Dear design office,

We are a small maker of arm prostheses and sell through prosthetists, who fit each arm to its wearer. We want a motor-driven right hand with its forearm and socket, for adults who have lost a hand through the forearm. We expect to sell 100 a year, as a mid-priced product, so cost matters but doesn't rule.

The wearer gives commands with our wireless ring on the other hand. From the ring alone it must reach a fist, a key grip, a pinch, a pointing finger and an open hand, each within 2 s unloaded. It must stop if the signal is lost, and open without the ring. A held grip must not drain the battery.

Each fingertip should press with at least 4 N and lift 0.3 kg. Every digit must hold 10 N, the thumb from any side, and each finger must survive 20 N on the back of its tip. The hand should carry 1.5 kg.

It should look like an adult hand: at most 225 mm from wrist to fingertip and 115 mm across the palm without the thumb. Forearm and socket may be 250 mm long. The whole arm with its battery should weigh no more than 730 g.

The hand must have the usual 1/2-20 UNF wrist thread. The wearer turns the wrist by hand, at least 65° each way, and it must stay put against 1.5 N m. The limb in its liner is about 87 by 69 mm at the socket's mouth and needs 80 mm of depth. The liner ends in a locking pin, which must come free without power.

Power is 7.4 V, charged from a 12 V adapter, for a 16-hour day with 500 grips. Use is indoors and dry.

We are a prosthetics workshop with two people at the bench. We can't pay for moulds, and they assemble with hand tools.

Regards

## Design

## What 10 N at a fingertip means inside

The longest finger decides. Its pad lies 69.5 mm from the knuckle and 34.5 mm from the middle joint. If the tip curls together with the knuckle, 1.08 times as fast at the start, a force on the pad works on 69.5 + 1.08 × 34.5 = 107 mm. So 10 N asks 1.07 N m of the finger's drive.

Four fingers at 10 N each put 40 N about 180 mm beyond the wrist, which is about 7 N m at the root of the hand.

Pointing needs the index finger free of the others, and a drive for each finger also lets a grip close round uneven things. The thumb must both bend and swing across the palm. That makes six motors. A seventh to tenth for the fingertips would add about 10 g each and fight the mass limit, so a link couples each tip to its knuckle.

## Moving a finger and holding it for nothing

| Option | At the brief's loads | Result |
|---|---|---|
| Cords from motors in the forearm | over 130 N of cord pull crosses a wrist that turns and unscrews | lost |
| Worm wheel in the knuckle | 1.07 N m on a 6 mm radius is 178 N; a module 0.5 brass tooth 3 mm wide sees about 350 MPa, beyond its yield | lost |
| Lead screw in the palm, pulling a piston | 133 N on a thrust bearing rated 590 N static | chosen |

The piston pulls the first segment through two 7 mm links, on a lever of 8.0 mm when open and 6.0 mm when closed. The M3 screw locks itself, so holding takes no current.

**Force.** The 30:1 gearmotor gives 56 mN m at 1.6 A, so about 35 mN m at our 1 A limit. With 23% efficiency assumed for screw and gears, that pulls 2π × 35 / 0.5 × 0.23 = 100 N. At the shortest lever this is 0.6 N m, or 0.53 N m after pin friction. Even that would press with 0.53 / 0.107 = 5 N at the open tip, where the lever is longer. Lifting 0.3 kg takes 0.31 N m.

**Speed.** 1,000 rpm on a 0.5 mm lead is 8.3 mm/s. The stroke is 13.7 mm, so a finger closes in 1.65 s without load.

**Room.** The fingers stand at about 24 mm pitch. Motor, guide and position sensor side by side need 12 + 10 + 3 = 25 mm. So the motor lies under its screw, joined by two 19-tooth gears, and the housing is 16 mm wide.

## A finger that gives when knocked

A self-locking screw is rigid, and 20 N on the back of a tip would reach it as a blow. So the nut sits in a slot of the piston, held at the rear end by a spring of 27 N. From about 2 N on the fingertip the finger folds, by up to 26°, and then the nut meets the slot's front end. There 20 × 107 / 8.5 gives about 250 N at most, which a thin nut and washer in front of the motor plate pass on to it. Its two 1.6 mm screws then take at least 125 N each; their hold in the printed housing isn't shown, and must be worked out and tested before release.

An open finger rests on ledges at the knuckle, and its tip butts on a heel. A push on the pad then spares screw and link; the 133 N come only once the finger has begun to close.

## The thumb

A thumb set by hand would save a motor, but the ring alone must change the grip. So a 50:1 gearmotor swings it 80° through a worm and a 60-tooth sector, at 59°/s. Ten newtons at 60 mm from the swing axis put 40 N on the 15 mm sector. The lead angle is 3.6°, so the worm holds without current.

Bending uses a shorter screw drive inside the thumb. It pushes on a lug of the bracket with a lever of 7.3 mm or more, so 10 N at 66 mm asks 90 N.

## A spine in a printed hand

A nylon root 40 mm wide, kept to 10 MPa, would have to be 10 mm thick for 7 N m. That depth is needed for drives. A 3 mm aluminium sheet, bent up at the wrist, does it at 7,000 / 60 = 117 MPa against a yield of about 190. That leaves little for a fall, so two gussets brace the bend. Fingers and thumb then load the chassis, not the covers.

## Wrist, socket and battery

The 1/2-20 stud is bored 8 mm for the supply lead. A sleeve on its thread turns in a polymer bush, and a disc spring presses hand and forearm together with 500 N. With friction of 0.17 at about 18 mm mean radius between hand and forearm, and at 6.5 mm under the nut, where the spring slips first, that holds 2.1 N m. Two dowels in grooves stop the turn at 75° each way.

The cup is printed to each wearer's scan and bonded into the forearm. A bought shuttle lock catches the liner's pin, and a side button frees it.

Two 18650 cells and the power board sit on a hatch in the forearm's back. Through it one also reaches the wrist nut.

## Materials and processes at 100 a year

| Pieces | Material | Process and what it asks |
|---|---|---|
| Covers, finger parts, thumb, forearm, cup, tray | PA12 | powder print; pin bores and guides reamed, threaded inserts |
| Chassis | aluminium 5052-H32 | laser, one bend, drilled in a jig; standoffs clinched in by the supplier, as that takes a press |
| Gussets | aluminium 6061-T6 | laser; edges tapped in a jig |
| Pistons, stud | aluminium 6061-T6 | turned, with milled or drilled details |
| Thumb bracket, bearing block | aluminium 6061-T6 | milled |
| Drive and coupling links | stainless 304, 2 mm | laser; eyes reamed in a jig |
| Screws, worm, swing shaft, sleeve | stainless 303 | turned; journals in one chucking where they must run true |
| Link pins | stainless 420 | turned, hardened |
| Nuts; gears | brass C360 | turned; hobbed |
| Motor plates, worm plate, sector | brass C260 | laser, reamed; sector hobbed |

Both gear centres are reamed in the brass motor plate, so the mesh doesn't depend on a print. Motors, bearings, bushes, hinge pins, sensors, plugs, pack and limb lock are bought.

## Leads

Each finger's leads pass its gears in a duct of the gear cover. The thumb's leads run through a sleeve that starts close to the swing axis, so they move little. The plugs on the power board all differ, so none fits a wrong socket.

If the ring's signal is lost, motion stops. A key in the back cover opens the hand.

## Building and servicing it

1. Build each drive on its motor plate, slide it into its housing, and fit gears and links.
2. Pin the finger onto its base.
3. Screw gussets, stud, wrist plate, boards and fingers to the chassis.
4. Fit the palm cover, the thumb unit, then the heel and back covers.
5. Join the forearm, set the wrist nut through the hatch, and close it with the battery tray.

Once the covers and the thumb unit are off, a finger comes out with its plug and two screws.

## Check against the brief

| Target | Verdict |
|---|---|
| Grips within 2 s | 1.65 s finger, 1.4 s swing, calculated without load; wholly in turn they would take about 3 s, so where thumb and fingers must wait for each other their overlap is to be worked out and tested |
| 4 N at a fingertip | 5 N calculated at the open long finger; to be tested, as friction is assumed |
| 0.3 kg on a fingertip | 0.31 N m against 0.53 at the 1 A limit; to be tested |
| 10 N held, 20 N on the back, 1.5 kg carried | drives and chassis calculated, 1.5 kg being 3.7 N on each of four fingers; the hold of the motor plates' screws is to be worked out, and the whole, with its printed nylon, to be tested |
| No drain in a held grip | met: screws and worm lock, as their lead angles of 3.4° and 3.6° lie under the 5.7° of a greased friction of 0.1 |
| Stop on lost signal, open without ring | provided while the battery has charge, to be tested; opening with a dead battery missed |
| 225 mm long, 115 mm wide | met: 202 and 102 mm |
| Forearm 250 mm, limb depth 80 mm | met: 225 and 95 mm, with a mouth of 87 by 69 mm |
| 730 g | missed: estimated 833 g |
| Wrist thread, 65° each way | met: 1/2-20 UNF, 75° |
| Wrist holds 1.5 N m | 2.1 N m calculated when new; to be tested, also for how often the nut must be reset, as 0.1 mm of wear or creep brings it under 1.5 |
| Pin free without power | met: side button |
| A day with 500 grips | about 1.8 of 2.6 Ah, at 0.4 A a motor, 18 motor-seconds a grip and 50 mA standby; to be tested |
| 7.4 V, 12 V charging | 7.4 V met; 12 V charging missed, as the LT3652 needs 3.3 V above the pack's 8.4 V to start, so 11.7 V, and a 12 V adapter that is 5% low gives 11.4 V, even before the input diode takes its share; the power board needs a charger that starts lower |
| No moulds, hand tools | met: the chassis comes with its standoffs clinched in |
| Mid price | not costed; parts and bench hours at 100 a year must be priced before release |

The mass is the main shortfall; the deep socket with its lock and the gussets add to it. We see no cheap way to save the 103 g, so before any arm is sold the buyer must say whether 833 g and the added mass of the hand release below can stand, or which need may give way.

A closed grip can't be opened with a dead battery, because the screws lock, and it could hold another person's hand fast. Turning the screws with a key would be too slow: 13.7 mm at 0.5 mm a turn is 27 turns for each finger. So a release has to part each screw from its digit under the 100 N of a full grip. Its catch, the room for it, a handle within reach on the closed hand and its mass are still to be worked out, and whether the thumb's worm needs one too. No arm goes to a wearer until its digits can be released by hand from a full grip without power, which the model that follows doesn't yet allow.

Two other trades remain. The fold springs are sized for occasional knocks, not for constant full folds; how many they bear is still to be worked out. And the slots at fingers and thumb are open, so the hand must stay dry.

design.py (build123d, millimetres) builds the pieces and their assembly, and ends with product, the parts list, where each made piece names the folder of its shop programs. Its other words: bodies: what moves as one, the first standing still; joins: how the copies of a body hold; joints: a tree, each at 0 in the pose drawn; stops: copies that meet at the end of a range; loops: pins that close a linkage; couples: gears, screws, belts and cables; springs: their two ends; cables: drawn only; order: each copy with the way it comes from, and how far; show: about six seconds of the product at work; stands: false if it is held, hung or bolted down; mounted: what a wall, door or bench holds; limbs: a latch, tab or flap that bends as part of its piece; yearly: how many are made in a year; spec: the ratings, loads, sizes and flows of such a product; drives: what moves each axis; tools: tool points with their payload. Part 1 of 4:

FILE: design.py
"""Prosthetic right hand with its forearm, lying on its back: x toward the thumb, y toward the fingertips, z out of the palm."""
import functools
import math
from bisect import bisect
from itertools import accumulate

from build123d import *


# ---------------------------------------------------------------- sizes
# Skins are rows (y, x0, x1, z0, z1, fullness above, fullness below); fullness 2 is an ellipse. All depths in z
PALM = [(4.5, -31, 31, 4, 52, 2.4, 2.4), (11, -32, 35, 3.5, 52, 2.5, 2.5), (20, -37, 42, 2, 52, 2.7, 2.8), (30, -43, 44, 1, 51, 2.9, 3),
        (42, -49, 46, 0, 49.5, 3.1, 3.2), (50, -51, 46.5, 0, 45.5, 3.4, 3.3), (57, -52.5, 47, 0, 41, 3.7, 3.3), (68, -54, 47.5, 0, 39, 4, 3.4),
        (84, -54, 48, 1, 39, 4.3, 3.5), (100, -53, 47.5, 3, 38, 4.8, 3.8), (120, -51, 46.5, 4.5, 36.5, 5.5, 4.2)]
WALL, LEAD_IN = 2, 0.3
SINK, MID_SINK, SMALL_SINK, PILOT_D, PILOT_DEPTH = (2.9, 1.35), (2.2, 1.15), (1.8, 0.7), 1.25, 7  # hole and countersink a side for M2.5, M2 and M1.6; pilot in nylon for a 1.6 thread-forming screw
WRIST_Z, KNUCKLE_Z = 28, 20  # heights of the forearm's axis and of the knuckle pins
WIDEST_FALL = 0.07  # the palm's widest line falls so much for each mm toward the fingers
NOSE_AT, NOSE_R, NOSE_ROUND = (14, -33), 150, 4  # the arc of the palm's front edge, and its rounding
SEAM = [(-60, 45), (-43, 48.5), (-24, 51.5), (-7, 54.3), (8, 55.8), (28, 55.8)]  # between palm cover and heel cover
SEAM_GAP = 0.3
WINDOW_X, WINDOW_Y = (22, 39), (24.8, 41.8)  # thumb window
SLIT = (17, 44.4, 45.6)  # slit beside it: left end, y from and to
BRIGHT_SCREW, DARK_SCREW, EDGE_SCREW = (-25.3, 45, 45), (-12.8, 47.5, 41.5), (-44.5, 40.5, 33.5)  # seats of the heel cover's screws
LUG_Z = (33.5, 39.5)  # lugs of the palm cover under the first two
EDGE_COLLAR = 5  # of the back cover, round the third one's insert; it stands in a recess of the heel cover's rim
POSTS = [(23.1, 106), (-24.2, 100), (22.5, 69), (-22.3, 66)]  # palm cover to chassis
HEEL_POSTS = [(-24.4, 11.5), (24.4, 11.5)]  # heel cover to back cover
POST_D, BACK_SEAT_Z, HEEL_JOINT_Z = 6.4, 6.5, 19
LIPS = [(-1, 50, 94), (1, 60, 96), (-1, 18, 34)]  # side, y from and to of the back cover's lips
KEY, KEY_SLOT, KEY_WALL, KEY_NUB = (15, 4.5), 0.8, 1.2, (3, 4.2)  # the opening key, a tongue of the back cover: length and half width, slot, thickness, nub's diameter and top

# Fingers: knuckle x and y, splay, size. Sizes: knuckle to middle joint, middle joint to tip.
FINGERS = {"index": (35, 119.5, 0, "medium"), "middle": (11.2, 122.5, 0, "long"), "ring": (-11.9, 118, 4, "medium"), "little": (-36.8, 110.5, 3, "short")}
FINGER_SIZES = {"medium": (32, 40), "long": (35, 44.5), "short": (29, 36.5)}
FINGER_W, MIDDLE_W, TIP_W = 18, 16.4, 15.6
RELIEFS = {"index": 6, "middle": 5.8, "ring": 7.5, "little": 6.2}  # the palm's edge lies so far behind each knuckle
LINTELS, LINTEL_R = {"index": 12.4, "middle": 13.2, "ring": 12.4, "little": 12.4}, 2  # each finger's window: its top above the knuckle, and its upper corners, which clear the closed finger
OPEN_WINDOWS = ("index", "little")  # the palm's front wall runs out across these two, and is left away up to the roof
WEBS = [("middle", -1), ("middle", 1), ("ring", -1)]  # small gussets of the palm beside these fingers
CLEFT = (-24.8, 110.4, 3.4)  # a round groove in the palm's edge between ring and little finger: x, y, diameter
ROOT_SLOT, MIDDLE_SLOT, LINK_SLOT, SIDE_PLAY = 8.6, 11, 2.6, 0.3
ROOT_R, CHEEK_R, LOBE_R = 6.6, 5, 3.3
BRIDGE = (18.5, 11.5)  # the bridge over the coupling link lies between these distances from the middle joint
BRIDGE_ROOF = {"medium": 5.5, "long": 5.5, "short": 4.9}  # its underside at the far end, above the pins
TIP_BEND, TIP_PAD, TIP_DOME, LEDGE = 15, 22, 7, 10.5
CREASES, CREASE = (13.5, 17), (1.5, 0.35, 18)  # two shallow grooves across each tip's root: places; radius, depth and arch
DRIVE_PIN, ANCHOR_PIN, CURL_PIN = (7, 6.6), (5.4, -3.3), (3.3, 5.2)  # (along, palmward) from their joints; the tip turns 0.9 to 1.2 times as fast as the knuckle
# An open finger rests on a stop in each joint, which spares screw and coupling link: two ledges of the first segment lie on shelves of the base's ears, and the tip butts on the segment's heel
SHELF_Y, LEDGE_X, LEDGE_TOP, HEEL_Z, HEEL_GAP = (5, 9.6), 1.6, 3.4, (-5.3, -3), 0.1  # the heel's floor and top; its gap leaves the knuckle's stop to meet first
SHOULDER, SHOULDER_LEAN = 5.6, 0.21  # the tip's rear face: ahead of the middle pin, and its slope
# A stainless torsion spring on each middle pin keeps the coupling link's pins on their loaded sides, with 4 to 10 N mm: 320 to 920 MPa, 45% of the wire's strength
SPRING_WIRE, SPRING_R, SPRING_TURNS, SPRING_PITCH, SPRING_LEG, SPRING_PRELOAD = 0.5, 2.4, 9, 0.52, 8, 50
SPRING_Z, SPRING_SLOT, SPRING_ROOM = 0.6, 5.6, 3.3  # the coil hangs on its pin, off centre; width and radius of its pocket
PIVOT_D, PIN_D, RUNNING, PRESSED = 3, 2, 0.05, -0.02  # hinge pins, and what is added to their reamed bores in nylon
KNURL = (0.06, 2.2)  # on one end of each pin: added diameter and length
SHEET = 2  # links and motor plates
DRIVE_LINK, DRIVE_LINK_R = 7, 2
LINK_PIN_D, LINK_PIN_HEAD, LINK_PIN_TIP, LINK_EYE = 1.97, (3.4, 0.5), (0.8, 0.15), 2.05  # head's diameter and height; length and chamfer beyond the clip; the eyes that it runs in
PIN_CLIP, CLIP_PLAY = (1.5, 4, 0.4), 0.05  # DIN 6799: groove, outside, thickness
# Knock relief: a finger's nut lies at the rear end of a slot in the piston, and pulls it directly. A spring in the piston holds it there with 27 N, which is 2 N or more on the back
# of a fingertip and over 20 N end-on. A harder knock folds the finger by up to 26 degrees, against 48 N, and the sensor sees it
FOLD, FOLD_SPRING = 3.7, (0.8, 5, 10, 20.3)  # length of the slide; wire, outside, active coils and free length
COUPLER_R, COUPLER_HALF, COUPLER_BOW, COUPLER_BOW_AT, COUPLER_HOLLOW = 2.3, 1.6, 1.3, 4.6, 3.2  # the link bows round both pivot pins and the spring
KNUCKLE_RANGE = 90

# Actuator, in its own frame: y along the lead screw from the housing's rear face, the motor below. All
MODULE, GEAR_TEETH, BACKLASH = 0.5, 19, 0.09  # the mesh bears 0.12 of error in its centres; both are reamed in the motor plate, in one jig
GEAR_W, HUB_D, HUB_L, SET_SCREW_D, WASHER, END_PLAY = 3, 7, 4, 2, (3.2, 7, 0.5), 0.05
CENTRES = MODULE * GEAR_TEETH
SHAFT_D, SHAFT_FLAT = 3, 1  # N20 D-shaft: diameter, flat from the axis
MOTOR_W, MOTOR_H, GEARBOX_L, MOTOR_L, MOTOR_SHAFT, MOTOR_HOLES = 12, 10, 9, 24, 10, 9  # N20 gearmotor face and lengths
THRUST, THRUST_SEAT_T = (3, 8, 3.5), 1.1  # F3-8M thrust ball bearing: bore, outside, height; its fixed washer
BUSH = (3, 6, 3)  # sintered bronze: bore, outside, length
NYLON_SEAT, SEAT_RELIEF, METAL_SEAT, MOTOR_PILOT, MOTOR_PLAY = BUSH[1] - 0.05, 4, BUSH[1] - 0.02, 4.05, 0.25
# A thin nut and a washer in front of the plate hold a finger's screw rearward: 20 N on the back of a fingertip asks 250 N of them, and their thread bears 2,000
KEEP_NUT, RUN_OUT = (5.5, 1.5), 0.2  # ISO 4035 M3: across flats, height; where the thread runs out, under the washer
LEAD, COLLAR_D, COLLAR_L, THREAD_RELIEF, TIP_LEAD = 0.5, 5.4, 0.8, (2.3, 1), 0.4  # M3 lead screw
LOCK_POCKET = (2.2, 0.5)  # for the gear's lock screw: diameter, floor from the axis
JOURNAL_D = 2.97
# A finger grips by pulling, so its thrust bearing lies behind the motor plate; the thumb pushes, and has it in front. Places along the screw:
COLLAR_AT = {"finger": -SHEET - THRUST[2] - COLLAR_L, "thumb": THRUST[2]}
GEAR_AT = {"finger": COLLAR_AT["finger"], "thumb": -SHEET - END_PLAY - WASHER[2]}
THREADS = {"finger": (RUN_OUT, 22.3), "thumb": (COLLAR_AT["thumb"] + COLLAR_L + THREAD_RELIEF[1], 18)}
RECESSES = {"finger": (WASHER[1] + 0.6, WASHER[2] + 0.7), "thumb": (THRUST[1] + 0.6, THRUST[2] + 0.4)}  # in the housing's rear face, for washer or bearing
HOUSING_W, GUIDES, PISTON_PLAY = 16, {"finger": (7, 5), "thumb": (6, 4.6)}, 0.08  # the guide's bore, and the radius of its crown
PLATE_SCREW, PLATE_HOLE, PLATE_LOBE, PLATE_TOP = (5.8, -2.6), 3.02, 2.2, 4.8  # the journal runs in the brass plate
BLADE_W, BLADE_R, NOSE_SLOPE = 2.4, 2.2, (4, 1.5)
NUT_D, NUT_PLAY, NUT_AT, NUT_HALF, NUT_BODY, NUT_LUG = 4.5, 0.03, 3.8, 2.5, 1.8, (3.2, 4.4)  # the thumb's barrel nut lies in a cross hole of the piston, and its lug (diameter, reach) in a channel
SLIDING_NUT, NUT_SLOT, NUT_SEAT = (4.94, 7.8), 5, 1.5  # a finger's barrel nut: diameter and length; its slot in the piston; the spring's seat, from its axis
STOP_PLAY, OVERRUN = 0.2, 0.6  # its ends run in channels, which stop it when it has pressed the open finger onto its stops through the spring
LEVER, LEVER_SLOT, TANG = (1.5, 1.2), (1.6, 3.2, 0.7), 2.35  # the sensor's tang; width, length and floor of its cross slot, which passes no torque; its reach
LEVER_AT, TANG_WAYS = {"finger": 12.3, "thumb": 8.9}, {"finger": (13.9, 29.2), "thumb": (9.2, 25.2)}  # the tang from the piston's rear; its slot in the housing, longer than the stops allow
POT_AT, POT_SIZE, LOBE_L = {"finger": (5.1, 11.1), "thumb": (4.2, 6.7)}, (3, 21, 5), 6.5  # the sensor's face and rear end
# A cover shuts each finger's gears in, and holds its three leads in a slit duct
GEAR_ROOM, HUB_ROOM, COVER_WALL, COVER_END_PLAY, COVER_SLOT = 11.7, 8.2, 0.9, 0.4, 7  # diameters inside it; the chassis closes the slot below
COVER_SCREW, COVER_SCREW_D, COVER_BOSS, COVER_PEG = (-6.4, -5.6), 1.6, (3.4, 10.5), (1.6, 1.6)  # its screw in the motor plate; diameter and length of the boss, and of the peg opposite
DUCT_AT, DUCT_D, DUCT_SLIT = (-6.2, 5.1), 2.7, 0.7
LINK_X = BLADE_W / 2 + 0.15  # inner faces of the drive links
PISTON_Z, FINGER_REAR, BASE_FRONT = 8, -44, -12.5  # in the finger: the screw's height, the housing's rear and front faces
FINGER_PISTON_PIN = DRIVE_PIN[0] - math.sqrt(DRIVE_LINK**2 - (PISTON_Z - DRIVE_PIN[1]) ** 2)
PISTONS = {"finger": (28, 6.2, FOLD_SPRING[1] + 0.2, 20.8), "thumb": (17, 2.5, 3.2, 13.7)}  # rear to pin, shoulder to pin, bore and its depth
BASE_Z, BASE_SCREWS = -7.5, [(0, -12.8), (-9.2, -37)]  # underside of the finger base and its two inserts

# Thumb, in its own frame: x along its back, y toward its pad, origin on the pivot. Rows (x, half thickness, back, front, fullness front, back).
THUMB_AT, THUMB_TURN, THUMB_RANGE = (42.2, 65.5, 49), 33, 60
THUMB = [(-10, 10.5, -24, 8.6, 4.5, 6), (0, 10.5, -24, 8.4, 4.5, 6), (11, 10.5, -24, 6.5, 4, 6), (27, 10.5, -24, 2.4, 3.4, 6), (39, 10.3, -23.8, -0.3, 3.1, 5.5),
         (45, 10, -22.8, -1.7, 2.9, 4.4), (48, 9.8, -22.2, 0.6, 2.8, 3.8), (52, 9.6, -21.2, 3.7, 2.6, 3.1), (57, 9.3, -17.7, 6.2, 2.5, 2.7),
         (62, 8.8, -13.2, 7.8, 2.4, 2.4), (67, 8, -8.7, 8.8, 2.3, 2.3), (71, 6.8, -5, 8.8, 2.2, 2.2), (74, 5.3, -2.2, 7.8, 2.1, 2.1),
         (76, 3.6, 0, 6.3, 2, 2), (77, 2, 1.6, 5, 2, 2), (77.4, 0.6, 2.9, 3.9, 2, 2)]
THUMB_ROOT_R, THUMB_NOTCH, THUMB_BACK = 8.3, (13.8, -8.2), -23.3  # the notch's corner is measured in the hand's x and y; the board's printed seat is raised to lie 1 clear of the gear
THUMB_PIN_D, THUMB_BORE, THUMB_PIN, THUMB_HEAD = 4, 4.1, (3.97, 18), (5.5, 1.6, 0.4)  # bores in bracket and thumb; shank; head with its chamfer
THUMB_SEAT, THUMB_GROOVE = 8.8, (3.2, 2.2)  # the head's height over the thumb's middle; groove for the lock screw
THUMB_LUG, THUMB_SCREW_Y, THUMB_REAR = (4.25, -7.4), -7.5, 33.2  # drive pin on the bracket; the actuator's place
THUMB_HOUSING_L, CROSSBAR = 19, (26.3, 30.3)
KEEL_SCREWS, KEEL_R, KEEL_TOP, KEEL_PLAY, KEEL_HEAD = (9.2, 15.8), 3.2, 8.3, 0.15, 10.4  # the housing's keel sits in a mortise of the thumb, where two screws draw it home
THUMB_BOARD_X, THUMB_BOARD_W, THUMB_BOARD_T, THUMB_RIM = (2.4, 44.4), 18, 1.2, (0.3, 5.3)  # the rim under the board: margin and depth
PAD_ROWS, PAD_PITCH, PAD_WELL = (-9.5, 5.6), 2.2, (2.8, 4.3)  # two rows of five wire pads; their wells in the housing's floor (width, depth) keep a wire's end of 1.5 a millimetre from the motor
THUMB_HOLLOW, THUMB_ESCAPE = (47, 72), 5  # the tip is hollow between these x, and its powder leaves by the gears' pocket
THUMB_BOARD_SCREWS = [(4.9, 0), (41.8, -6.6), (41.8, 6.6)]  # along and across the thumb
INLINE_PLUG_AT, INLINE_PLUG_TURN = (78.5, 31.5, 48), -48

# Thumb swing, in the hand's frame. Its axis runs along y. Its drive, shaft and bearings
SWING_X, SWING_Z, SWING_RANGE = 33, 41, 80
SECTOR_TEETH, SECTOR_CHORD, SECTOR_SCREWS, SECTOR_SCREW_D, SECTOR_Y = 60, 3.75, [(6, -0.8), (11, -0.8)], 2, 42.4
WORM_D, WORM_HUB, WORM_LEAD = 8, 6.6, math.pi * MODULE  # one start, right-handed
WORM_ANGLE = math.degrees(math.atan(MODULE / WORM_D))  # 3.6 degrees: it locks itself
WORM_ENDS, WORM_THREAD, WORM_BORE, WORM_SCREW_AT, WORM_PLAY = (-5.5, 7.5), (-4, 3.5), 8.5, 5.5, 0.1  # along the worm, from the mesh
WORM_PLATE, WORM_PLATE_SCREW = (10, 21), 8
WORM_SHIM = (3.05, 6, 0.5)  # DIN 988. The plate's face and the bush's floor are milled from one zero, and the shims are made up to leave 0.05 to 0.15 of end float
STOP_PIN, STOP_PIN_L, STOP_PIN_BORE, SWING_OVERRUN = (9, 175), 6, 2.01, 2  # a pin in the sector, at this radius and angle, ends the swing while the worm is still in mesh
MESH = -18.5 * 360 / SECTOR_TEETH  # the worm lies opposite a tooth gap
SWING_CENTRES = (MODULE * SECTOR_TEETH + WORM_D) / 2
BLOCK_Y, BLOCK_W, BLOCK_FOOT, BLOCK_SCREW_Y, BLOCK_HOLE = (25.5, 39), 9.4, 5.7, 31, 3.4  # rear bearing block; its foot lies so far below the axis
TOE, TOE_SCREW = (11.5, 2.5), (-8.3, -8.5)  # its toe: reach from the axis and thickness; the second screw
CHANNEL_DEPTH, CHANNEL_WALL, CHANNEL_PLAY = 0.7, 1.5, 0.03  # the block lies in a milled channel of the mount
ARM_Y, ARM_HALF = (SECTOR_Y + GEAR_W, 51), 4.3  # the bracket's arm on the shaft
BRACKET_X, BRACKET_Y, BRACKET_T, BOSS_R, LUG_R = (38.2, 53.5), (48.5, 57), 12, 5, 2.7
FRONT_POST_Y, POST_R = (51.4, 55.4), 4.8
SWING_BORE, SWING_SHAFT_D, SWING_FLAT = 4, 3.97, 1.52
MOUNT_X, MOUNT_TOP, MOUNT_SCREWS = (20.3, 37.7), 34.3, [(26, 29.5), (24.5, 52), (32, 52)]
WINDOW_PLUG_AT = (25.5, 20.7, 43)

# Chassis, wrist and boards
CHASSIS_T, BEND_R = 3, 3
CHASSIS_TOP = KNUCKLE_Z + BASE_Z
FLANGE_HALF, FLANGE_TOP, FLANGE_R = 20, 43, 8
# Two gussets brace the bend and run on as ribs: the root bears 31 N m or more, and 40 N on the fingertips asks 7.
GUSSET_X, GUSSET_T, GUSSET_TOP, GUSSET_POST, GUSSET_RIB, GUSSET_NOSE = 17, 6, 35.5, 16, (44, 6), (48, 62, 4)  # the rib's end and height; the nose's start, end and height
GUSSET_SCREWS, FLANGE_SCREWS = (14, 28.5, 41, 58), (23.5, 31.5)  # places along the floor, and heights on the flange
STUD_PASSAGE, STANDOFF_D, CHASSIS_WINDOW_R = 13.2, 4.2, 3
FLANGE_ROOT_R, FLANGE_ROOT_Y = 3, 14
CHASSIS_EDGE = [(28, 25, 4), (34, 50, 5), (36, 76, 4), (35.6, 106.7, 4), (11.2, 109.7, 4.2), (-11, 105.2, 4.2), (-36.3, 97.7, 4.2), (-43.8, 73, 4), (-37.5, 46, 4), (-23.2, 24.5, 5.8)]
CHASSIS_WINDOWS = [(-6, 55, 12, 18), (-34.5, 52, 7, 9), (11, 88, 11, 26), (-8, 83, 11, 24), (-33, 80, 9, 20), (33, 92, 7, 16)]  # x, y, width, length
WRIST_T = PALM[0][0]
STUD_D, STUD_PITCH, STUD_BORE, STUD_L, STUD_THREAD = 12.7, 1.27, 8, 27.5, 21  # 1/2-20 UNF prosthetic wrist thread, cut up to the hand's flat face
STUD_FLANGE, STUD_LEADS, STUD_CIRCLE, STUD_SCREWS, STUD_SCREW_D = (25, 4.5), (1, 0.5), 19.5, 6, 2.5
# Friction wrist: a disc spring draws the hand onto the forearm with 500 N, which holds 2.5 N m. The forearm's two dowels run in grooves, and stop it.
WRIST_RANGE, WRIST_DOWEL_X, WRIST_DOWEL_TOP, WRIST_GROOVE = 75, 19, 2.2, (3.6, 2.5)
WRIST_SCREW_SUNK = 0.4  # the wrist screws' heads lie so far below the friction face
WRIST_WASHER, DISC_SPRING, WRIST_NUT = (13.5, 27, 2.4), (12.9, 25.4, 0.9, 1.35), (19, 8)  # the spring's bore, outside, thickness and fitted height
WRIST_BUSH, WRIST_SEAT, WRIST_LIP, WRIST_SLEEVE = (16, 18, 5), 17.93, 16.8, (15.94, 5.4)  # a plain sleeve on the stud's thread turns in a bush, which is pressed into the bulkhead against a lip
MOTOR_BOARD_AT, MOTOR_BOARD, MOTOR_BOARD_HOLES = (-7.5, 36.5, 19.5), (45, 38), [(-15.7, -11), (18.5, -15), (-18.5, 9), (13, 9)]
DRIVE_SOCKETS = {"little": (-15.6, 15.5, 0), "ring": (-5.2, 15.5, 0), "middle": (5.2, 15.5, 0), "index": (15.6, 15.5, 0), "thumb": (11, -9.2, 0), "swing": (19.4, -4.2, 90)}
SUPPLY_SOCKET, LINK_SOCKET = (9.7, -15, 0), (-19.4, -1, 90)
RADIO_BOARD_AT, RADIO_BOARD, RADIO_BOARD_HOLES = (-5, 43, 7.5), (34, 26, 1), [(-13, -9), (13, -9), (-13, 9)]
RADIO_SOCKET, BUTTON, LAMP = (14, 2, 90), (-11.5, 0), (-6, -9.5)
ZH, PH, SH, XT30 = (1.5, 3, 3.5, 4.5, 1.5, 1), (2, 3.9, 4.5, 6, 2, 1), (1, 3, 2.9, 4.3, 1.5, 1), (5, 5.2, 5.2, 10.7, 6, 5)  # plug series: pitch, length beyond the pins, depth, height, plug above, floor
VH, MICRO_FIT = (3.96, 3.9, 8.5, 10.9, 5.6, 3.2), (3, 6.6, 5.3, 9.9, 5, 2)
BOARD_T, BOARD_R, BOARD_HOLE, PIN_HOLES = 1.6, 2, 2.7, {XT30: (1.8, 0), VH: (1.7, 0.5)}  # the large holes of a socket's two pins, and how far they lie off its middle

FOREARM = [(-160, -44, 44, 0, 70, 2.2, 2.2), (-90, -43, 43, 0, 66.5, 2.3, 2.3), (-46, -39, 40, 0.5, 61, 2.3, 2.3), (-22, -36, 37, 1, 57.5, 2.4, 2.4),
           (-3, -32.7, 33.4, 1.7, 54.4, 2.4, 2.4), (0, -31.6, 32, 3, 53, 2.4, 2.4)]
FOREARM_WALL, BULKHEAD = 2, 6
PANEL_AT, PANEL_SLOPE, PANEL, SWITCH_Y, JACK_Y = (41.2, -77, 32.6), 3.5, (20, 42), 8.5, -12
PACK_D, PACK_L, PACK_Y, PACK_Z, PAD = 19, 68, -29, 14.5, (12, 4)
HATCH, HATCH_R, HATCH_SEAT, HATCH_GRIP = (0, -57, 54, 98), 6, 14, 4  # the battery tray is a hatch in the forearm's back; wrist nut, switch and jack are reached through it
TRAY_WALL, TRAY_BOSS, TRAY_HOLES = 1.6, (8.4, 8), [(-21.5, -18, HATCH_SEAT), (21.5, -18, HATCH_SEAT), (0, -101.2, 6.4)]  # the pack slides in over the third boss
POWER_BOARD_AT, POWER_BOARD, POWER_BOARD_HOLES = (0, -68, 30), (38, 46), [(-15, 19), (15, 19), (0, -19)]
# No two plugs of the power board are alike: series, and place
POWER_SOCKETS = {"Supply": (XT30, (10.5, -18.5, 0)), "Switch": (VH, (12.5, 4, 90)), "Hand": (MICRO_FIT, (2, 17.5, 0)), "Charge": (PH, (-12.5, -19, 0)), "Thermistor": (ZH, (-12.5, 12, 0))}
# The socket: its skin behind the shell, the dome inside the shell, and the room for the limb, 95 deep. It is printed to a scan of each wearer
SOCKET = [(-225, -45.5, 45.5, 0, 73, 2.2, 2.2), (-190, -44.7, 44.7, 0, 71.4, 2.2, 2.2), FOREARM[0]]
CUP = [(-156, -39, 39, 5, 65, 2.2, 2.2), (-146, -36, 36, 7.5, 62.5, 2.15, 2.15), (-136, -28.5, 28.5, 12.5, 57.5, 2.1, 2.1), (-127, -16, 16, 20, 50, 2, 2)]
LIMB = [(-227, -43.5, 43.5, 2, 71, 2.2, 2.2), (-190, -42.6, 42.6, 2.1, 69.3, 2.2, 2.2), (-172, -41.6, 41.6, 2.6, 67.9, 2.2, 2.2), (-159, -38.4, 38.4, 5.6, 64.4, 2.2, 2.2),
        (-146, -33.4, 33.4, 10, 60, 2.15, 2.15), (-137, -26, 26, 15, 55, 2.1, 2.1), (-130, -15, 15, 22, 48, 2, 2)]
CUP_COLLAR, CUP_GLUE = 18, 0.15
LOCK, LOCK_Z, LOCK_PIN_HOLE, LOCK_SCREW_X, LOCK_BUTTON = (30, 15), 35, 7, 10, (10, 7, 47)  # shuttle lock for the pin of the wearer's liner; its button's diameter, length and reach
PLUNGER, PLUNGER_COLLAR, PLUNGER_AT, RELEASE = (5, 21), (6.2, 9.5, 12.5), 9.5, 3  # the lock's plunger: diameter and reach; its collar's diameter and ends; its height in the lock; its stroke

UP, DOWN, AHEAD, BACK, RIGHT, LEFT = (0, 0, 1), (0, 0, -1), (0, 1, 0), (0, -1, 0), (1, 0, 0), (-1, 0, 0)


# ---------------------------------------------------------------- outlines and features
def belt(discs):
    """The way counter-clockwise round discs (x, y, r), as (start, end, centre, r, sweep) of the arc on each. A negative r is a hollow, 0 a corner."""
    turns = [math.atan2(b[1] - a[1], b[0] - a[0]) - math.acos((a[2] - b[2]) / math.dist(a[:2], b[:2])) for a, b in zip(discs, [*discs[1:], discs[0]])]
    arcs = []
    for (x, y, r), a, b in zip(discs, [turns[-1], *turns], turns):
        sweep = (b - a) % math.tau if r >= 0 else -((a - b) % math.tau)
        arcs.append(((x + r * math.cos(a), y + r * math.sin(a)), (x + r * math.cos(b), y + r * math.sin(b)), (x, y), r, sweep))
    return arcs


def outline(discs):
    arcs, edges = belt([(*d, 0)[:3] for d in discs]), []
    for (start, end, centre, r, sweep), after in zip(arcs, [*arcs[1:], arcs[0]]):
        if abs(r * sweep) > 1e-6:
            edges.append(Edge.make_three_point_arc(start, Vector(centre) + (Vector(start) - Vector(centre)).rotate(Axis.Z, math.degrees(sweep / 2)), end))
        if math.dist(end, after[0]) > 1e-6:
            edges.append(Edge.make_line(end, after[0]))
    return Face(Wire(edges))


def rounded(x, y, w, h, r):
    return [(x + i * (w / 2 - r), y + j * (h / 2 - r), r) for i, j in ((1, 1), (-1, 1), (-1, -1), (1, -1))]


def prism(discs, start, end, plane=Plane.XY, mode=Mode.ADD):
    """Extrudes an outline on a plane, from start to end along its normal."""
    extrude(plane.offset(start) * (discs if isinstance(discs, Face) else outline(discs)), end - start, dir=plane.z_dir, mode=mode)


def across(discs, width, mode=Mode.ADD):
    prism(discs, -width / 2, width / 2, Plane.YZ, mode)


def block(x, y, z, mode=Mode.ADD):
    prism([(x[0], y[0]), (x[1], y[0]), (x[1], y[1]), (x[0], y[1])], *z, mode=mode)


def turned(profile, at=(0, 0, 0), along=UP, mode=Mode.ADD):
    """Revolves a profile of (radius, height) about an axis."""
    frame = Plane(at, z_dir=along)
    revolve(Face(Wire.make_polygon([frame.from_local_coords((r, 0, z)) for r, z in profile])), Axis(at, along), mode=mode)


def rod(d, at, along, length, mode=Mode.ADD):
    turned([(0, 0), (d / 2, 0), (d / 2, length), (0, length)], at, along, mode)


def hole(d, at, along, depth, lead=0.0, point=False):
    """A hole with a lead-in or countersink of that size a side, ending flat or in a drill's point."""
    mouth = [(d / 2 + lead, 0), (d / 2, lead)] if lead else [(d / 2, 0)]
    turned([(0, 0), *mouth, (d / 2, depth), (0, depth + 0.3 * d * point)], at, along, Mode.SUBTRACT)


def sunk(size, at, along, depth):
    hole(size[0], at, along, depth, size[1])


def pin_bore(d, y, z, width):
    hole(d, (width / 2, y, z), LEFT, width, LEAD_IN)


def insert_seat(d, at, along, depth=6):
    hole(d + 1, at, along, 4)
    hole(d + 0.2, at, along, depth)


def clip_groove(clip, z):
    d, outside, t = clip
    turned([(d / 2, z), (outside / 2, z), (outside / 2, z + t + CLIP_PLAY), (d / 2, z + t + CLIP_PLAY)], mode=Mode.SUBTRACT)


def gear_face(teeth):
    """Involute teeth of 20 degrees, the first on +x, with the hob's fillet at their roots."""
    pitch = MODULE * teeth / 2
    base, root, tip = pitch * math.cos(math.radians(20)), pitch - 1.25 * MODULE, pitch + MODULE
    involute = lambda r: math.tan(a := math.acos(min(base / r, 1))) - a
    half = lambda r: (math.pi * MODULE / 2 - BACKLASH) / (2 * pitch) + involute(pitch) - involute(r) + (r == root) * 0.12 * MODULE / root
    polar = lambda r, a: (r * math.cos(a), r * math.sin(a))
    edges, step = [], math.tau / teeth
    for a in (k * step for k in range(teeth)):
        edges += [Edge.make_three_point_arc(*(polar(r, a - half(r)) for r in (root, pitch, tip))),
                  Edge.make_three_point_arc(*(polar(tip, a + k * half(tip)) for k in (-1, 0, 1))),
                  Edge.make_three_point_arc(*(polar(r, a + half(r)) for r in (tip, pitch, root))),
                  Edge.make_line(polar(root, a + half(root)), polar(root, a + step - half(root)))]
    return Face(Wire(edges))


# ---------------------------------------------------------------- lofted skins
def section(y, x0, x1, z0, z1, above, below, mid):
    """The outline across y: x0 to x1 wide at the height mid, z0 to z1 high."""
    x, half, edges = (x0 + x1) / 2, (x1 - x0) / 2, []
    for high, power in ((z1 - mid, above), (z0 - mid, below)):
        turns = [k * math.pi / 200 for k in range(201)]
        fine = [Vector(x + half * math.copysign(abs(math.cos(t)) ** (2 / power), math.cos(t)), y, mid + high * round(math.sin(t), 12) ** (2 / power)) for t in turns]
        run = [0, *accumulate((b - a).length for a, b in zip(fine, fine[1:]))]
        spots = [(bisect(run, s := run[-1] * k / 14) - 1, s) for k in range(1, 14)]
        points = [fine[0], *(fine[i] + (fine[i + 1] - fine[i]) * ((s - run[i]) / (run[i + 1] - run[i])) for i, s in spots), fine[-1]]
        ways = [Vector(0, 0, way * math.copysign(run[-1] / 14, high)) for way in (1, -1)]
        edges.append(Edge.make_spline(points, ways, parameters=list(range(15)), scale=False))
    return Wire(edges)


def even(rows, count):
    """Rows at even steps, on curves through the given ones that never overshoot them."""
    steps = [math.hypot(b[0] - a[0], max(abs(v - u) for u, v in zip(a[1:5], b[1:5]))) for a, b in zip(rows, rows[1:])]
    rates = [[(v - u) / h for u, v in zip(a, b)] for a, b, h in zip(rows, rows[1:], steps)]
    slopes = [rates[0], *([2 * p * q / (p + q) if p * q > 0 else 0 for p, q in zip(a, b)] for a, b in zip(rates, rates[1:])), rates[-1]]
    out = []
    for i in range(count):
        s, k = i * sum(steps) / (count - 1), 0
        while k < len(steps) - 1 and s > steps[k]:
            s, k = s - steps[k], k + 1
        t, h = s / steps[k], steps[k]
        out.append([(1 + 2 * t) * (1 - t) ** 2 * a + t * (1 - t) ** 2 * h * p + t * t * (3 - 2 * t) * b + t * t * (t - 1) * h * q
                    for a, b, p, q in zip(rows[k], rows[k + 1], slopes[k], slopes[k + 1])])
    return out


def inset(rows, wall):
    """The rows of the room behind a wall."""
    near = [(rows[max(k - 1, 0)], rows[min(k + 1, len(rows) - 1)]) for k in range(len(rows))]
    return [(r[0], *(r[i] + wall * math.hypot(1, (b[i] - a[i]) / (b[0] - a[0])) * (1 if i % 2 else -1) for i in range(1, 5)), *r[5:]) for r, (a, b) in zip(rows, near)]


def centred(rows):
    return [(*r, (r[3] + r[4]) / 2) for r in rows]


def skin(rows, count, plane=Plane.XY):
    return Solid.make_loft([plane * section(*r) for r in even(rows, count)])


def widest(y):
    return WRIST_Z - WIDEST_FALL * (y - WRIST_T)


def parting(y):
    return widest(y) - 1


def palm_rows(wall):
    rows = inset([(*r, widest(r[0])) for r in PALM], wall)
    return [(rows[0][0] - wall / 2, *rows[0][1:]), *rows[1:]]


def wrist_face(wall=0.0):
    _, x0, x1, z0, z1, above, below = PALM[0]
    return Face(section(0, x0 + wall, x1 - wall, z0 + wall, z1 - wall, above, below, WRIST_Z))


# ---------------------------------------------------------------- places
def finger_place(name):
    x, y, splay, _ = FINGERS[name]
    return Location((x, y, KNUCKLE_Z), (0, 0, splay))


def facing(at, z, x=None):
    return Location(Plane(at, x_dir=x, z_dir=z))


def spot(place, *point):
    return [round(v, 4) for v in (place * Pos(*point)).position]


def way(place, direction):
    return [round(v, 6) for v in (place * Pos(*direction)).position - place.position]


def link_place(start, end, x):
    """A flat link that lies along its own x from start to end, both (y, z), with its underside at x."""
    return facing((x, *start), RIGHT, (0, end[0] - start[0], end[1] - start[1]))


IN_FINGER = Pos(0, FINGER_REAR, PISTON_Z)
THUMB_PLACE = Location(THUMB_AT, (0, 0, THUMB_TURN))
IN_THUMB = facing((THUMB_REAR, THUMB_SCREW_Y, 0), AHEAD, DOWN)
LUG_AT = spot(THUMB_PLACE, *THUMB_LUG, 0)
THUMB_DRIVE_PIN = (THUMB_REAR - THUMB_LUG[0], THUMB_LUG[1] - THUMB_SCREW_Y)
THUMB_PISTON_PIN = THUMB_DRIVE_PIN[0] - math.sqrt(DRIVE_LINK**2 - THUMB_DRIVE_PIN[1] ** 2)
SECTOR_PLACE = facing((SWING_X, ARM_Y[0], SWING_Z), BACK, RIGHT)
STOP_PIN_AT = (STOP_PIN[0] * math.cos(math.radians(STOP_PIN[1])), STOP_PIN[0] * math.sin(math.radians(STOP_PIN[1])))
TO_WORM = Vector(RIGHT).rotate(Axis.Y, -MESH)
WORM_PLACE = facing(Vector(SWING_X, SECTOR_Y + GEAR_W / 2, SWING_Z) + TO_WORM * SWING_CENTRES, TO_WORM.rotate(Axis.Y, 90), -TO_WORM)  # x toward the swing axis, z toward the motor
WORM_FACE = WORM_ENDS[1] + WORM_SHIM[2]  # of the mount, where the worm plate lies
RADIO_PLACE = facing(RADIO_BOARD_AT, DOWN, LEFT)
KEY_AT = spot(RADIO_PLACE, *BUTTON, 0)[:2]
PANEL_PLACE = Location(PANEL_AT, (0, 0, PANEL_SLOPE)) * Rot(0, 90, 0)
MOTOR_STANDOFFS = [spot(Pos(MOTOR_BOARD_AT), x, y, 0)[:2] for x, y in MOTOR_BOARD_HOLES]
RADIO_STANDOFFS = [spot(RADIO_PLACE, x, y, 0)[:2] for x, y in RADIO_BOARD_HOLES]
INSERT_SCREWS = [spot(finger_place(f), x, y, 0)[:2] for f in FINGERS for x, y in BASE_SCREWS] + MOUNT_SCREWS
CHASSIS_SCREWS = INSERT_SCREWS + [(side * GUSSET_X, y) for side in (-1, 1) for y in GUSSET_SCREWS]
FLANGE_HOLES = [(side * GUSSET_X, z) for side in (-1, 1) for z in FLANGE_SCREWS]
STUD_HOLES = [(STUD_CIRCLE / 2 * math.cos(k * math.tau / STUD_SCREWS), STUD_CIRCLE / 2 * math.sin(k * math.tau / STUD_SCREWS)) for k in range(STUD_SCREWS)]
PLATE_HOLES = [(side * PLATE_SCREW[0], PLATE_SCREW[1]) for side in (-1, 1)]
FACE_HOLES = [(side * MOTOR_HOLES / 2, -CENTRES) for side in (-1, 1)]
COVER_PEG_AT = (-COVER_SCREW[0], COVER_SCREW[1])


# ---------------------------------------------------------------- covers
@functools.cache
def palm_body(wall):
    """The palm inside a wall of that thickness, closed by the rounded arc of its front edge."""
    r, low, high = NOSE_R - wall, KNUCKLE_Z - 11, KNUCKLE_Z + 13.5
    nose = outline([(0, -20), (r - 30, -20), (r - NOSE_ROUND + wall, low, NOSE_ROUND - wall), (r - NOSE_ROUND + wall, high, NOSE_ROUND - wall), (r - 30, 60), (0, 60)])
    with BuildPart() as body:
        add(skin(palm_rows(wall), 24))
        revolve(Plane.XZ.offset(-NOSE_AT[1]).moved(Pos(NOSE_AT[0], 0, 0)) * nose, Axis((*NOSE_AT, 0), UP), 200, mode=Mode.INTERSECT)
    return body.part


@functools.cache
def palm_shell():
    """All three covers in one, with a window for each finger."""
    (x, y, d), half = CLEFT, FINGER_W / 2 + 0.3
    with BuildPart() as openings:
        for name in OPEN_WINDOWS:
            prism(rounded(0, -RELIEFS[name], 2 * half, 2 * WALL, 0), 0, 20, Plane(finger_place(name)))
        add(skin(palm_rows(WALL), 24), mode=Mode.INTERSECT)
    with BuildPart() as shell:
        add(palm_body(0))
        add(palm_body(WALL), mode=Mode.SUBTRACT)
        add(openings.part, mode=Mode.SUBTRACT)
        add(bosses([(x, y, d + WALL + 0.6)], 0, 60))
        hole(d, (x, y, 0), UP, 60)
        for name in FINGERS:
            front = Plane(finger_place(name) * Plane.XZ.location)
            corners = [(side * (half - LINTEL_R), LINTELS[name] - LINTEL_R, LINTEL_R) for side in (1, -1)]
            prism([*corners, (1.5 - half, BASE_Z + 1.2, 1.5), (half - 1.5, BASE_Z + 1.2, 1.5)], -6, 11.5, front, Mode.SUBTRACT)
            edge = -RELIEFS[name]
            prism([(edge, 0), (6, 0), (6, 20), (edge - 3.3, 20), (edge, 13.6)], -half, half, Plane(finger_place(name) * Plane.YZ.location), Mode.SUBTRACT)
    return shell.part


def keep_side(side):
    """Keeps what lies above (1) or below (-1) the parting of the covers."""
    corners = [(-10, parting(-10)), (130, parting(130)), (130, 70 * side), (-10, 70 * side)]
    across(corners, 140, Mode.INTERSECT)


def seam_face(gap):
    """What lies on the wrist's side of the seam, which steps back beside the thumb."""
    line = [(x, y + gap) for x, y in SEAM]
    corner = line[-1][0] + gap
    steps = [line[-1], (corner, WINDOW_Y[1] + gap), (60, WINDOW_Y[1] + gap), (60, -5), (-60, -5), line[0]]
    line[-1] = steps[0] = (corner, line[-1][1])
    return Face(Wire([Edge.make_spline([Vector(p) for p in line]), *(Edge.make_line(a, b) for a, b in zip(steps, steps[1:]))]))


def bosses(discs, z0, z1):
    """Round posts (x, y, diameter) that end in the middle of the covers' wall."""
    with BuildPart() as posts:
        for x, y, d in discs:
            rod(d, (x, y, z0), UP, z1 - z0)
        add(palm_body(WALL / 2), mode=Mode.INTERSECT)
    return posts.part


def make_palm_cover():
    lugs = [(BRIGHT_SCREW, 3, 57), (DARK_SCREW, 2.5, 57.5)]
    with BuildPart() as cover:
        add(palm_shell())
        keep_side(1)
        prism(seam_face(SEAM_GAP / 2), 0, 70, mode=Mode.SUBTRACT)
        add(bosses([(x, y, POST_D) for x, y in POSTS], CHASSIS_TOP, 60))
        add(bosses([(x, root, 6) for (x, _, _), _, root in lugs], LUG_Z[0] + 1, 60))
        for (x, y, _), d, root in lugs:
            prism([(x, y, 3.3), (x, root, 3.3)], LUG_Z[0], LUG_Z[1] - 2.5)
            rod(7, (x, y, LUG_Z[0]), UP, LUG_Z[1] - LUG_Z[0])
            hole(d + 1, (x, y, LUG_Z[1]), DOWN, 4)
            hole(d + 0.2, (x, y, LUG_Z[1]), DOWN, 7)
        for x, y in POSTS:
            insert_seat(2.5, (x, y, CHASSIS_TOP), UP)
        for name, side in WEBS:
            x = FINGER_W / 2 + 0.5
            web = [(side * x, -7), (side * (x + 3.8), -7.4), (side * (x + 0.6), -3.2), (side * x, -3.2)]
            prism(web[::side], 0.5, 12, Plane(finger_place(name)))
        # room for the thumb mount, the bracket's arm and the sector
        block((20, MOUNT_X[1] + 0.7), (30, FRONT_POST_Y[1] + 0.5), (20, 60), Mode.SUBTRACT)
        block((20, 60), (30, ARM_Y[1] + 0.6), (SWING_Z - ARM_HALF - 0.6, 60), Mode.SUBTRACT)
        prism([(SWING_X - 1, SWING_Z, 16.8), (SWING_X, SWING_Z, 16.8)], -ARM_Y[0] - 0.6, -30, Plane.XZ, Mode.SUBTRACT)
    return cover.part


def make_heel_cover():
    plug_x, plug_y, plug_z = WINDOW_PLUG_AT
    with BuildPart() as cover:
        add(palm_shell())
        keep_side(1)
        prism(seam_face(-SEAM_GAP / 2), 0, 70, mode=Mode.INTERSECT)
        add(bosses([(*BRIGHT_SCREW[:2], 8.6), (*DARK_SCREW[:2], 7.6)], LUG_Z[1], 60))
        add(bosses([(*EDGE_SCREW[:2], 6.4)], parting(EDGE_SCREW[1]) + 0.3, 60))
        add(bosses([(x, y, POST_D) for x, y in HEEL_POSTS], HEEL_JOINT_Z, 60))
        for at, d, head in ((BRIGHT_SCREW, 3.4, 6), (DARK_SCREW, 2.9, 5), (EDGE_SCREW, 2.4, 4.4)):
            hole(head, at, UP, 20)
            hole(d, at, DOWN, 12)
        hole(EDGE_COLLAR + 2 * SEAM_GAP, (*EDGE_SCREW[:2], parting(EDGE_SCREW[1]) + 0.3), DOWN, 1)
        for x, y in HEEL_POSTS:
            insert_seat(2.5, (x, y, HEEL_JOINT_Z), UP)
        add(bosses([(plug_x, plug_y, 17)], plug_z - 1.5, 60))
        prism(rounded(plug_x, plug_y, connector_length(PH, 5) + 0.2, PH[2] + 0.2, 0), plug_z, 60, mode=Mode.SUBTRACT)  # seat of a JST PH socket
        prism(rounded(plug_x, plug_y, connector_length(PH, 5) + 1, PH[2] + 0.6, 0), plug_z + PH[3] - 0.5, 60, mode=Mode.SUBTRACT)
        prism(rounded(plug_x, plug_y, 10, 3, 1), 30, plug_z, mode=Mode.SUBTRACT)
        window = [(WINDOW_X[0], ARM_Y[1]), (WINDOW_X[0], WINDOW_Y[0]), (WINDOW_X[1] - 1, WINDOW_Y[0] + 1, 1), (WINDOW_X[1], 60), (SEAM[-1][0] - 1, 60), (SEAM[-1][0] - 1, ARM_Y[1])]
        prism(window, 34, 60, mode=Mode.SUBTRACT)
        block((SLIT[0], WINDOW_X[0] + 1), SLIT[1:], (34, 60), Mode.SUBTRACT)
    return cover.part


def lip_face(side, y0, y1, outer, inner):
    """A band along one side of the palm, between two depths under its skin."""
    rim = [(r[2] if side > 0 else r[1], r[0]) for r in even(palm_rows(0), 30) if y0 <= r[0] <= y1]
    lean = math.hypot(1, (rim[-1][0] - rim[0][0]) / (rim[-1][1] - rim[0][1]))
    a, b = ([Vector(x - side * depth * lean, y) for x, y in rim] for depth in (outer, inner))
    return Face(Wire([Edge.make_spline(a), Edge.make_line(a[-1], b[-1]), Edge.make_spline(b[::-1]), Edge.make_line(b[0], a[0])]))


def make_back_cover():
    split_plane = Plane((0, 0, parting(0)), x_dir=RIGHT, z_dir=(0, WIDEST_FALL, 1))
    edge_z, (x, y), (length, half) = parting(EDGE_SCREW[1]) + 0.3, KEY_AT, KEY
    tongue = lambda r, root: outline([*rounded(x, y, 2 * r, 2 * r, r - half + 0.3)[1:3], (root, y - r), (root, y + r)])
    with BuildPart() as thinning:
        prism(tongue(half + KEY_SLOT / 2, x + length - 0.4), -1, 5)
        add(palm_body(KEY_WALL), mode=Mode.INTERSECT)
    with BuildPart() as cover:
        add(palm_shell())
        keep_side(-1)
        for side, y0, y1 in LIPS:
            prism(lip_face(side, y0, y1, 1.2, WALL + 1.5), -3, -0.4, split_plane)
            prism(lip_face(side, y0, y1, WALL + 0.35, WALL + 1.5), -0.4, 1.8, split_plane)
        add(bosses([(x, y, 7.6) for x, y in POSTS], -1, CHASSIS_TOP - CHASSIS_T))
        add(bosses([(x, y, 7.6) for x, y in HEEL_POSTS], -1, HEEL_JOINT_Z))
        add(bosses([(*EDGE_SCREW[:2], 6)], 8, edge_z - 1))
        rod(EDGE_COLLAR, (*EDGE_SCREW[:2], edge_z - 1), UP, 1)
        insert_seat(2, (*EDGE_SCREW[:2], edge_z), DOWN)
        for points, seat in ((POSTS, BACK_SEAT_Z), (HEEL_POSTS, HEEL_JOINT_Z - 6)):
            for post in points:
                hole(5, (*post, seat), DOWN, 15)
                hole(2.9, (*post, seat), UP, 7)
        block((-FLANGE_HALF - SEAM_GAP, FLANGE_HALF + SEAM_GAP), (0, FLANGE_ROOT_Y), (CHASSIS_TOP - CHASSIS_T - SEAM_GAP, WRIST_Z), Mode.SUBTRACT)  # room for the chassis's bend
        hole(2, (*spot(RADIO_PLACE, *LAMP, 0)[:2], 5), DOWN, 6)
        prism(tongue(half + KEY_SLOT, x + length) - tongue(half, x + length + 1), -1, 5, mode=Mode.SUBTRACT)
        add(thinning.part, mode=Mode.SUBTRACT)
        rod(KEY_NUB[0], (x, y, KEY_NUB[1]), DOWN, KEY_NUB[1] - KEY_WALL / 2 - 0.2)
    return cover.part


BEND_Y, BEND_Z = WRIST_T + CHASSIS_T + BEND_R, CHASSIS_TOP + BEND_R


def chassis_floor(start):
    """The floor's outline from y = start, where it is as wide as the flange."""
    x = FLANGE_HALF + FLANGE_ROOT_R
    return [(FLANGE_HALF, start, 0), (x, FLANGE_ROOT_Y, -FLANGE_ROOT_R), *CHASSIS_EDGE, (-x, FLANGE_ROOT_Y, -FLANGE_ROOT_R), (-FLANGE_HALF, start, 0)]


def make_chassis():
    low = CHASSIS_TOP - CHASSIS_T
    with BuildPart() as chassis:
        prism(chassis_floor(BEND_Y), low, CHASSIS_TOP)
        across([(BEND_Y, BEND_Z, BEND_R + CHASSIS_T), (BEND_Y + 1, low), (BEND_Y + 1, CHASSIS_TOP), (BEND_Y, BEND_Z, -BEND_R), (WRIST_T + CHASSIS_T, BEND_Z + 1), (WRIST_T, BEND_Z + 1)], 2 * FLANGE_HALF)
        prism([(-FLANGE_HALF, BEND_Z), (FLANGE_HALF, BEND_Z), *((side * (FLANGE_HALF - FLANGE_R), FLANGE_TOP - FLANGE_R, FLANGE_R) for side in (1, -1))], -WRIST_T - CHASSIS_T, -WRIST_T, Plane.XZ)
        for window in CHASSIS_WINDOWS:
            prism(rounded(*window, CHASSIS_WINDOW_R), low, CHASSIS_TOP, mode=Mode.SUBTRACT)
        for x, y in CHASSIS_SCREWS:
            sunk(SINK, (x, y, low), UP, CHASSIS_T)
        for points, d in ((POSTS, SINK[0]), (MOTOR_STANDOFFS + RADIO_STANDOFFS, STANDOFF_D)):
            for x, y in points:
                hole(d, (x, y, low), UP, CHASSIS_T)
        for (x, z), d in [((0, 0), STUD_PASSAGE), *((p, SINK[0]) for p in STUD_HOLES)]:
            hole(d, (x, WRIST_T, WRIST_Z + z), AHEAD, CHASSIS_T)
        for x, z in FLANGE_HOLES:
            sunk(MID_SINK, (x, WRIST_T, z), AHEAD, CHASSIS_T)
    return chassis.part

# From the corner of the flange's and the floor's inner faces: x toward the fingers, y up
GUSSET_AT = (WRIST_T + CHASSIS_T, CHASSIS_TOP)
GUSSET_EDGE = [(y - GUSSET_AT[0], z, r) for y, z, r in (
    (GUSSET_AT[0] + BEND_R + 0.5, BEND_R + 0.5, BEND_R + 0.5), (GUSSET_NOSE[1] - 1, 1, 1), (GUSSET_NOSE[1] - 1, GUSSET_NOSE[2] - 1, 1), (GUSSET_NOSE[0], GUSSET_NOSE[2] + 3, -3),
    (GUSSET_RIB[0], GUSSET_RIB[1] - 2, 2), (GUSSET_POST + 2, GUSSET_RIB[1] + 2, -2), (GUSSET_POST - 2, GUSSET_TOP - CHASSIS_TOP - 2, 2), (GUSSET_AT[0] + 1, GUSSET_TOP - CHASSIS_TOP - 1, 1))]
# Tapped holes: mouth, way, thread and depth
GUSSET_HOLES = [*(((y - GUSSET_AT[0], 0, GUSSET_T / 2), AHEAD, 2.5, GUSSET_RIB[1] + 2) for y in GUSSET_SCREWS),
                *(((0, z - CHASSIS_TOP, GUSSET_T / 2), RIGHT, 2, GUSSET_POST - GUSSET_AT[0] + 2) for z in FLANGE_SCREWS)]


def make_gusset():
    with BuildPart() as gusset:
        prism(GUSSET_EDGE, 0, GUSSET_T)
        for at, along, d, depth in GUSSET_HOLES:
            hole(d, at, along, depth, point=True)
    return gusset.part


def make_wrist_plate():
    with BuildPart() as plate:
        extrude(Pos(0, WRIST_T - SEAM_GAP, 0) * wrist_face(WALL + 0.3), 2.5 + SEAM_GAP, dir=AHEAD)
        extrude(Pos(0, WRIST_T, 0) * wrist_face(WALL + 2), 3, dir=AHEAD, mode=Mode.SUBTRACT)
        block((-FLANGE_HALF - 0.4, FLANGE_HALF + 0.4), (WRIST_T, 10), (0, WRIST_Z), Mode.SUBTRACT)
        extrude(wrist_face(), WRIST_T - SEAM_GAP, dir=AHEAD)
        hole(STUD_PASSAGE, (0, 0, WRIST_Z), AHEAD, WRIST_T, 0.4)
        for x, z in STUD_HOLES:
            sunk((SINK[0], SINK[1] + WRIST_SCREW_SUNK), (x, 0, WRIST_Z + z), AHEAD, WRIST_T)
        width, depth = WRIST_GROOVE
        sweep = WRIST_RANGE - math.degrees((width - PIVOT_D) / 2 / WRIST_DOWEL_X)
        with BuildSketch(Plane((0, 0, WRIST_Z), x_dir=RIGHT, z_dir=AHEAD)):
            for middle in (0, 180):
                SlotArc(Edge.make_circle(WRIST_DOWEL_X, start_angle=middle - sweep, end_angle=middle + sweep), width)
        extrude(amount=depth, mode=Mode.SUBTRACT)
    return plate.part


def make_wrist_stud():
    """The flange's bearing face is z = 0, and the thread is at the top."""
    r, bore, (flange, t), (outer, inner) = STUD_D / 2, STUD_BORE / 2, STUD_FLANGE, STUD_LEADS
    with BuildPart() as stud:
        turned([(bore + inner, -t), (flange / 2, -t), (flange / 2, 0), (r, 0), (r, STUD_L - outer), (r - outer, STUD_L), (bore + inner, STUD_L), (bore, STUD_L - inner), (bore, inner - t)])
        for x, y in STUD_HOLES:
            hole(STUD_SCREW_D, (x, y, 0), DOWN, t)
    return stud.part


def make_wrist_sleeve():
    """The wrist's journal, tapped 1/2-20 UNF. It is screwed home against the wrist plate, at z = 0."""
    (d, length), lead = WRIST_SLEEVE, STUD_LEADS[1]
    with BuildPart() as sleeve:
        turned([(STUD_D / 2, 0), (d / 2 - LEAD_IN, 0), (d / 2, LEAD_IN), (d / 2, length - lead), (d / 2 - lead, length), (STUD_D / 2, length)])
    return sleeve.part


def housing(kind, length, floor, front):
    """Guide, nut channel, motor pocket and sensor face of an actuator; its walls stand on z = floor and reach y = front."""
    half, roof, (guide, crown), (face, _) = HOUSING_W / 2, MOTOR_H / 2 + MOTOR_PLAY - CENTRES, GUIDES[kind], POT_AT[kind]
    (lug, reach), (nut, nut_length) = NUT_LUG, SLIDING_NUT
    flanks = {"finger": [(-4.9, 2.3, 1.3), (-6.2, roof), (face, roof), (face - 1, 2.6, 1)], "thumb": [(-reach - 0.2, 1.7, 1.3), (-reach - 1.5, roof), (crown, roof)]}
    with BuildPart() as part:
        prism([(-half, floor), (half, floor), (half, -POT_SIZE[2] / 2), (-half, -POT_SIZE[2] / 2)], -length, 0, Plane.XZ)
        if front > length:
            block((-half, half), (length, front), (floor, roof - 0.7))
        prism([(0, 0, crown), *flanks[kind]], -length, 0, Plane.XZ)
        prism([(0, 0, PLATE_TOP + 0.3), (PLATE_LOBE - half, PLATE_SCREW[1], PLATE_LOBE), (-half, roof - 1), (half, roof - 1), (half - PLATE_LOBE, PLATE_SCREW[1], PLATE_LOBE)], -LOBE_L, 0, Plane.XZ)
        block((face, half + 1), (LOBE_L, length + 1), (-POT_SIZE[2] / 2, 6), Mode.SUBTRACT)
        block((-MOTOR_W / 2 - MOTOR_PLAY, MOTOR_W / 2 + MOTOR_PLAY), (0, CROSSBAR[0]), (-CENTRES - MOTOR_H / 2 - 0.2, roof), Mode.SUBTRACT)
        across(rounded(18.3, -CENTRES, 14.4, 6, 2), HOUSING_W, Mode.SUBTRACT)
        if kind == "finger":
            stop, r = FINGER_PISTON_PIN - FINGER_REAR - PISTONS[kind][0] + NUT_AT + OVERRUN - STOP_PLAY, nut / 2 + STOP_PLAY
            across([(y, 0, r) for y in (-3, stop)], nut_length + 2 * STOP_PLAY, Mode.SUBTRACT)
            block((LINK_X + SHEET - LINK_PIN_L - SIDE_PLAY, face - 0.9), (length - 4, length), (-r, r), Mode.SUBTRACT)  # room for the links of a closed finger
        else:
            prism([(0, y, KEEL_R) for y in KEEL_SCREWS], 0, KEEL_TOP)
            block((-reach - STOP_PLAY, 0), (0, length), (-lug / 2 - STOP_PLAY, lug / 2 + STOP_PLAY), Mode.SUBTRACT)
        hole(guide, (0, length, 0), BACK, length, LEAD_IN)
        hole(RECESSES[kind][0], (0, 0, 0), AHEAD, RECESSES[kind][1], LEAD_IN)
        block((-2.4, 2.4), (0, RECESSES[kind][1]), (roof, 0), Mode.SUBTRACT)  # the recess opens into the motor's pocket, and leaves no skin
        prism([(y, 0, 1) for y in TANG_WAYS[kind]], 0, half, Plane.YZ, Mode.SUBTRACT)
        for x, z in PLATE_HOLES:
            hole(PILOT_D, (x, 0, z), AHEAD, PILOT_DEPTH)
    return part.part


def make_finger_base():
    length, ear = BASE_FRONT - FINGER_REAR, ROOT_SLOT - 2 * SIDE_PLAY
    with BuildPart() as base:
        add(IN_FINGER * housing("finger", length, BASE_Z - PISTON_Z, length))
        across([(BASE_FRONT, BASE_Z), (-ROOT_R - 0.6, BASE_Z), (-ROOT_R - 0.6, -1.2), (BASE_FRONT + 0.7, 1.8), (BASE_FRONT, 1.8)], HOUSING_W)
        across([(-12, BASE_Z), (-4, BASE_Z), (*ANCHOR_PIN, 2.9), (0, 0, 4.3), (-12, 1.5)], ear)
        across([(0, 0), (*ANCHOR_PIN, 2.9), (SHELF_Y[1] - 1, -1.4, 1), (SHELF_Y[1], 0)], ear)
        block((-ear, ear), (SHELF_Y[0] - 2 * SIDE_PLAY, SHELF_Y[1]), (0, LEDGE_TOP), Mode.SUBTRACT)
        block((-LINK_SLOT / 2, LINK_SLOT / 2), (-3, SHELF_Y[1]), (-9, 9), Mode.SUBTRACT)
        pin_bore(PIVOT_D + RUNNING, 0, 0, ear)
        pin_bore(PIN_D + PRESSED, *ANCHOR_PIN, ear)
        for side in (-1, 1):  # the front corners clear the back cover
            prism([(side * 6.4, BASE_Z - 0.1), (side * 8.1, BASE_Z - 0.1), (side * 8.1, BASE_Z + 1.6)], 0, 30, Plane.XZ, Mode.SUBTRACT)
        x, y = BASE_SCREWS[1]
        prism([(x, y, 3), (-HOUSING_W / 2 + 0.5, y - 4.5), (-MOTOR_W / 2 - MOTOR_PLAY, y - 4.5), (-MOTOR_W / 2 - MOTOR_PLAY, y + 3.5), (-HOUSING_W / 2 + 0.5, y + 3.5)], BASE_Z, BASE_Z + 6.5)
        for x, y in BASE_SCREWS:
            insert_seat(2.5, (x, y, BASE_Z), UP, 5.5)
    return base.part
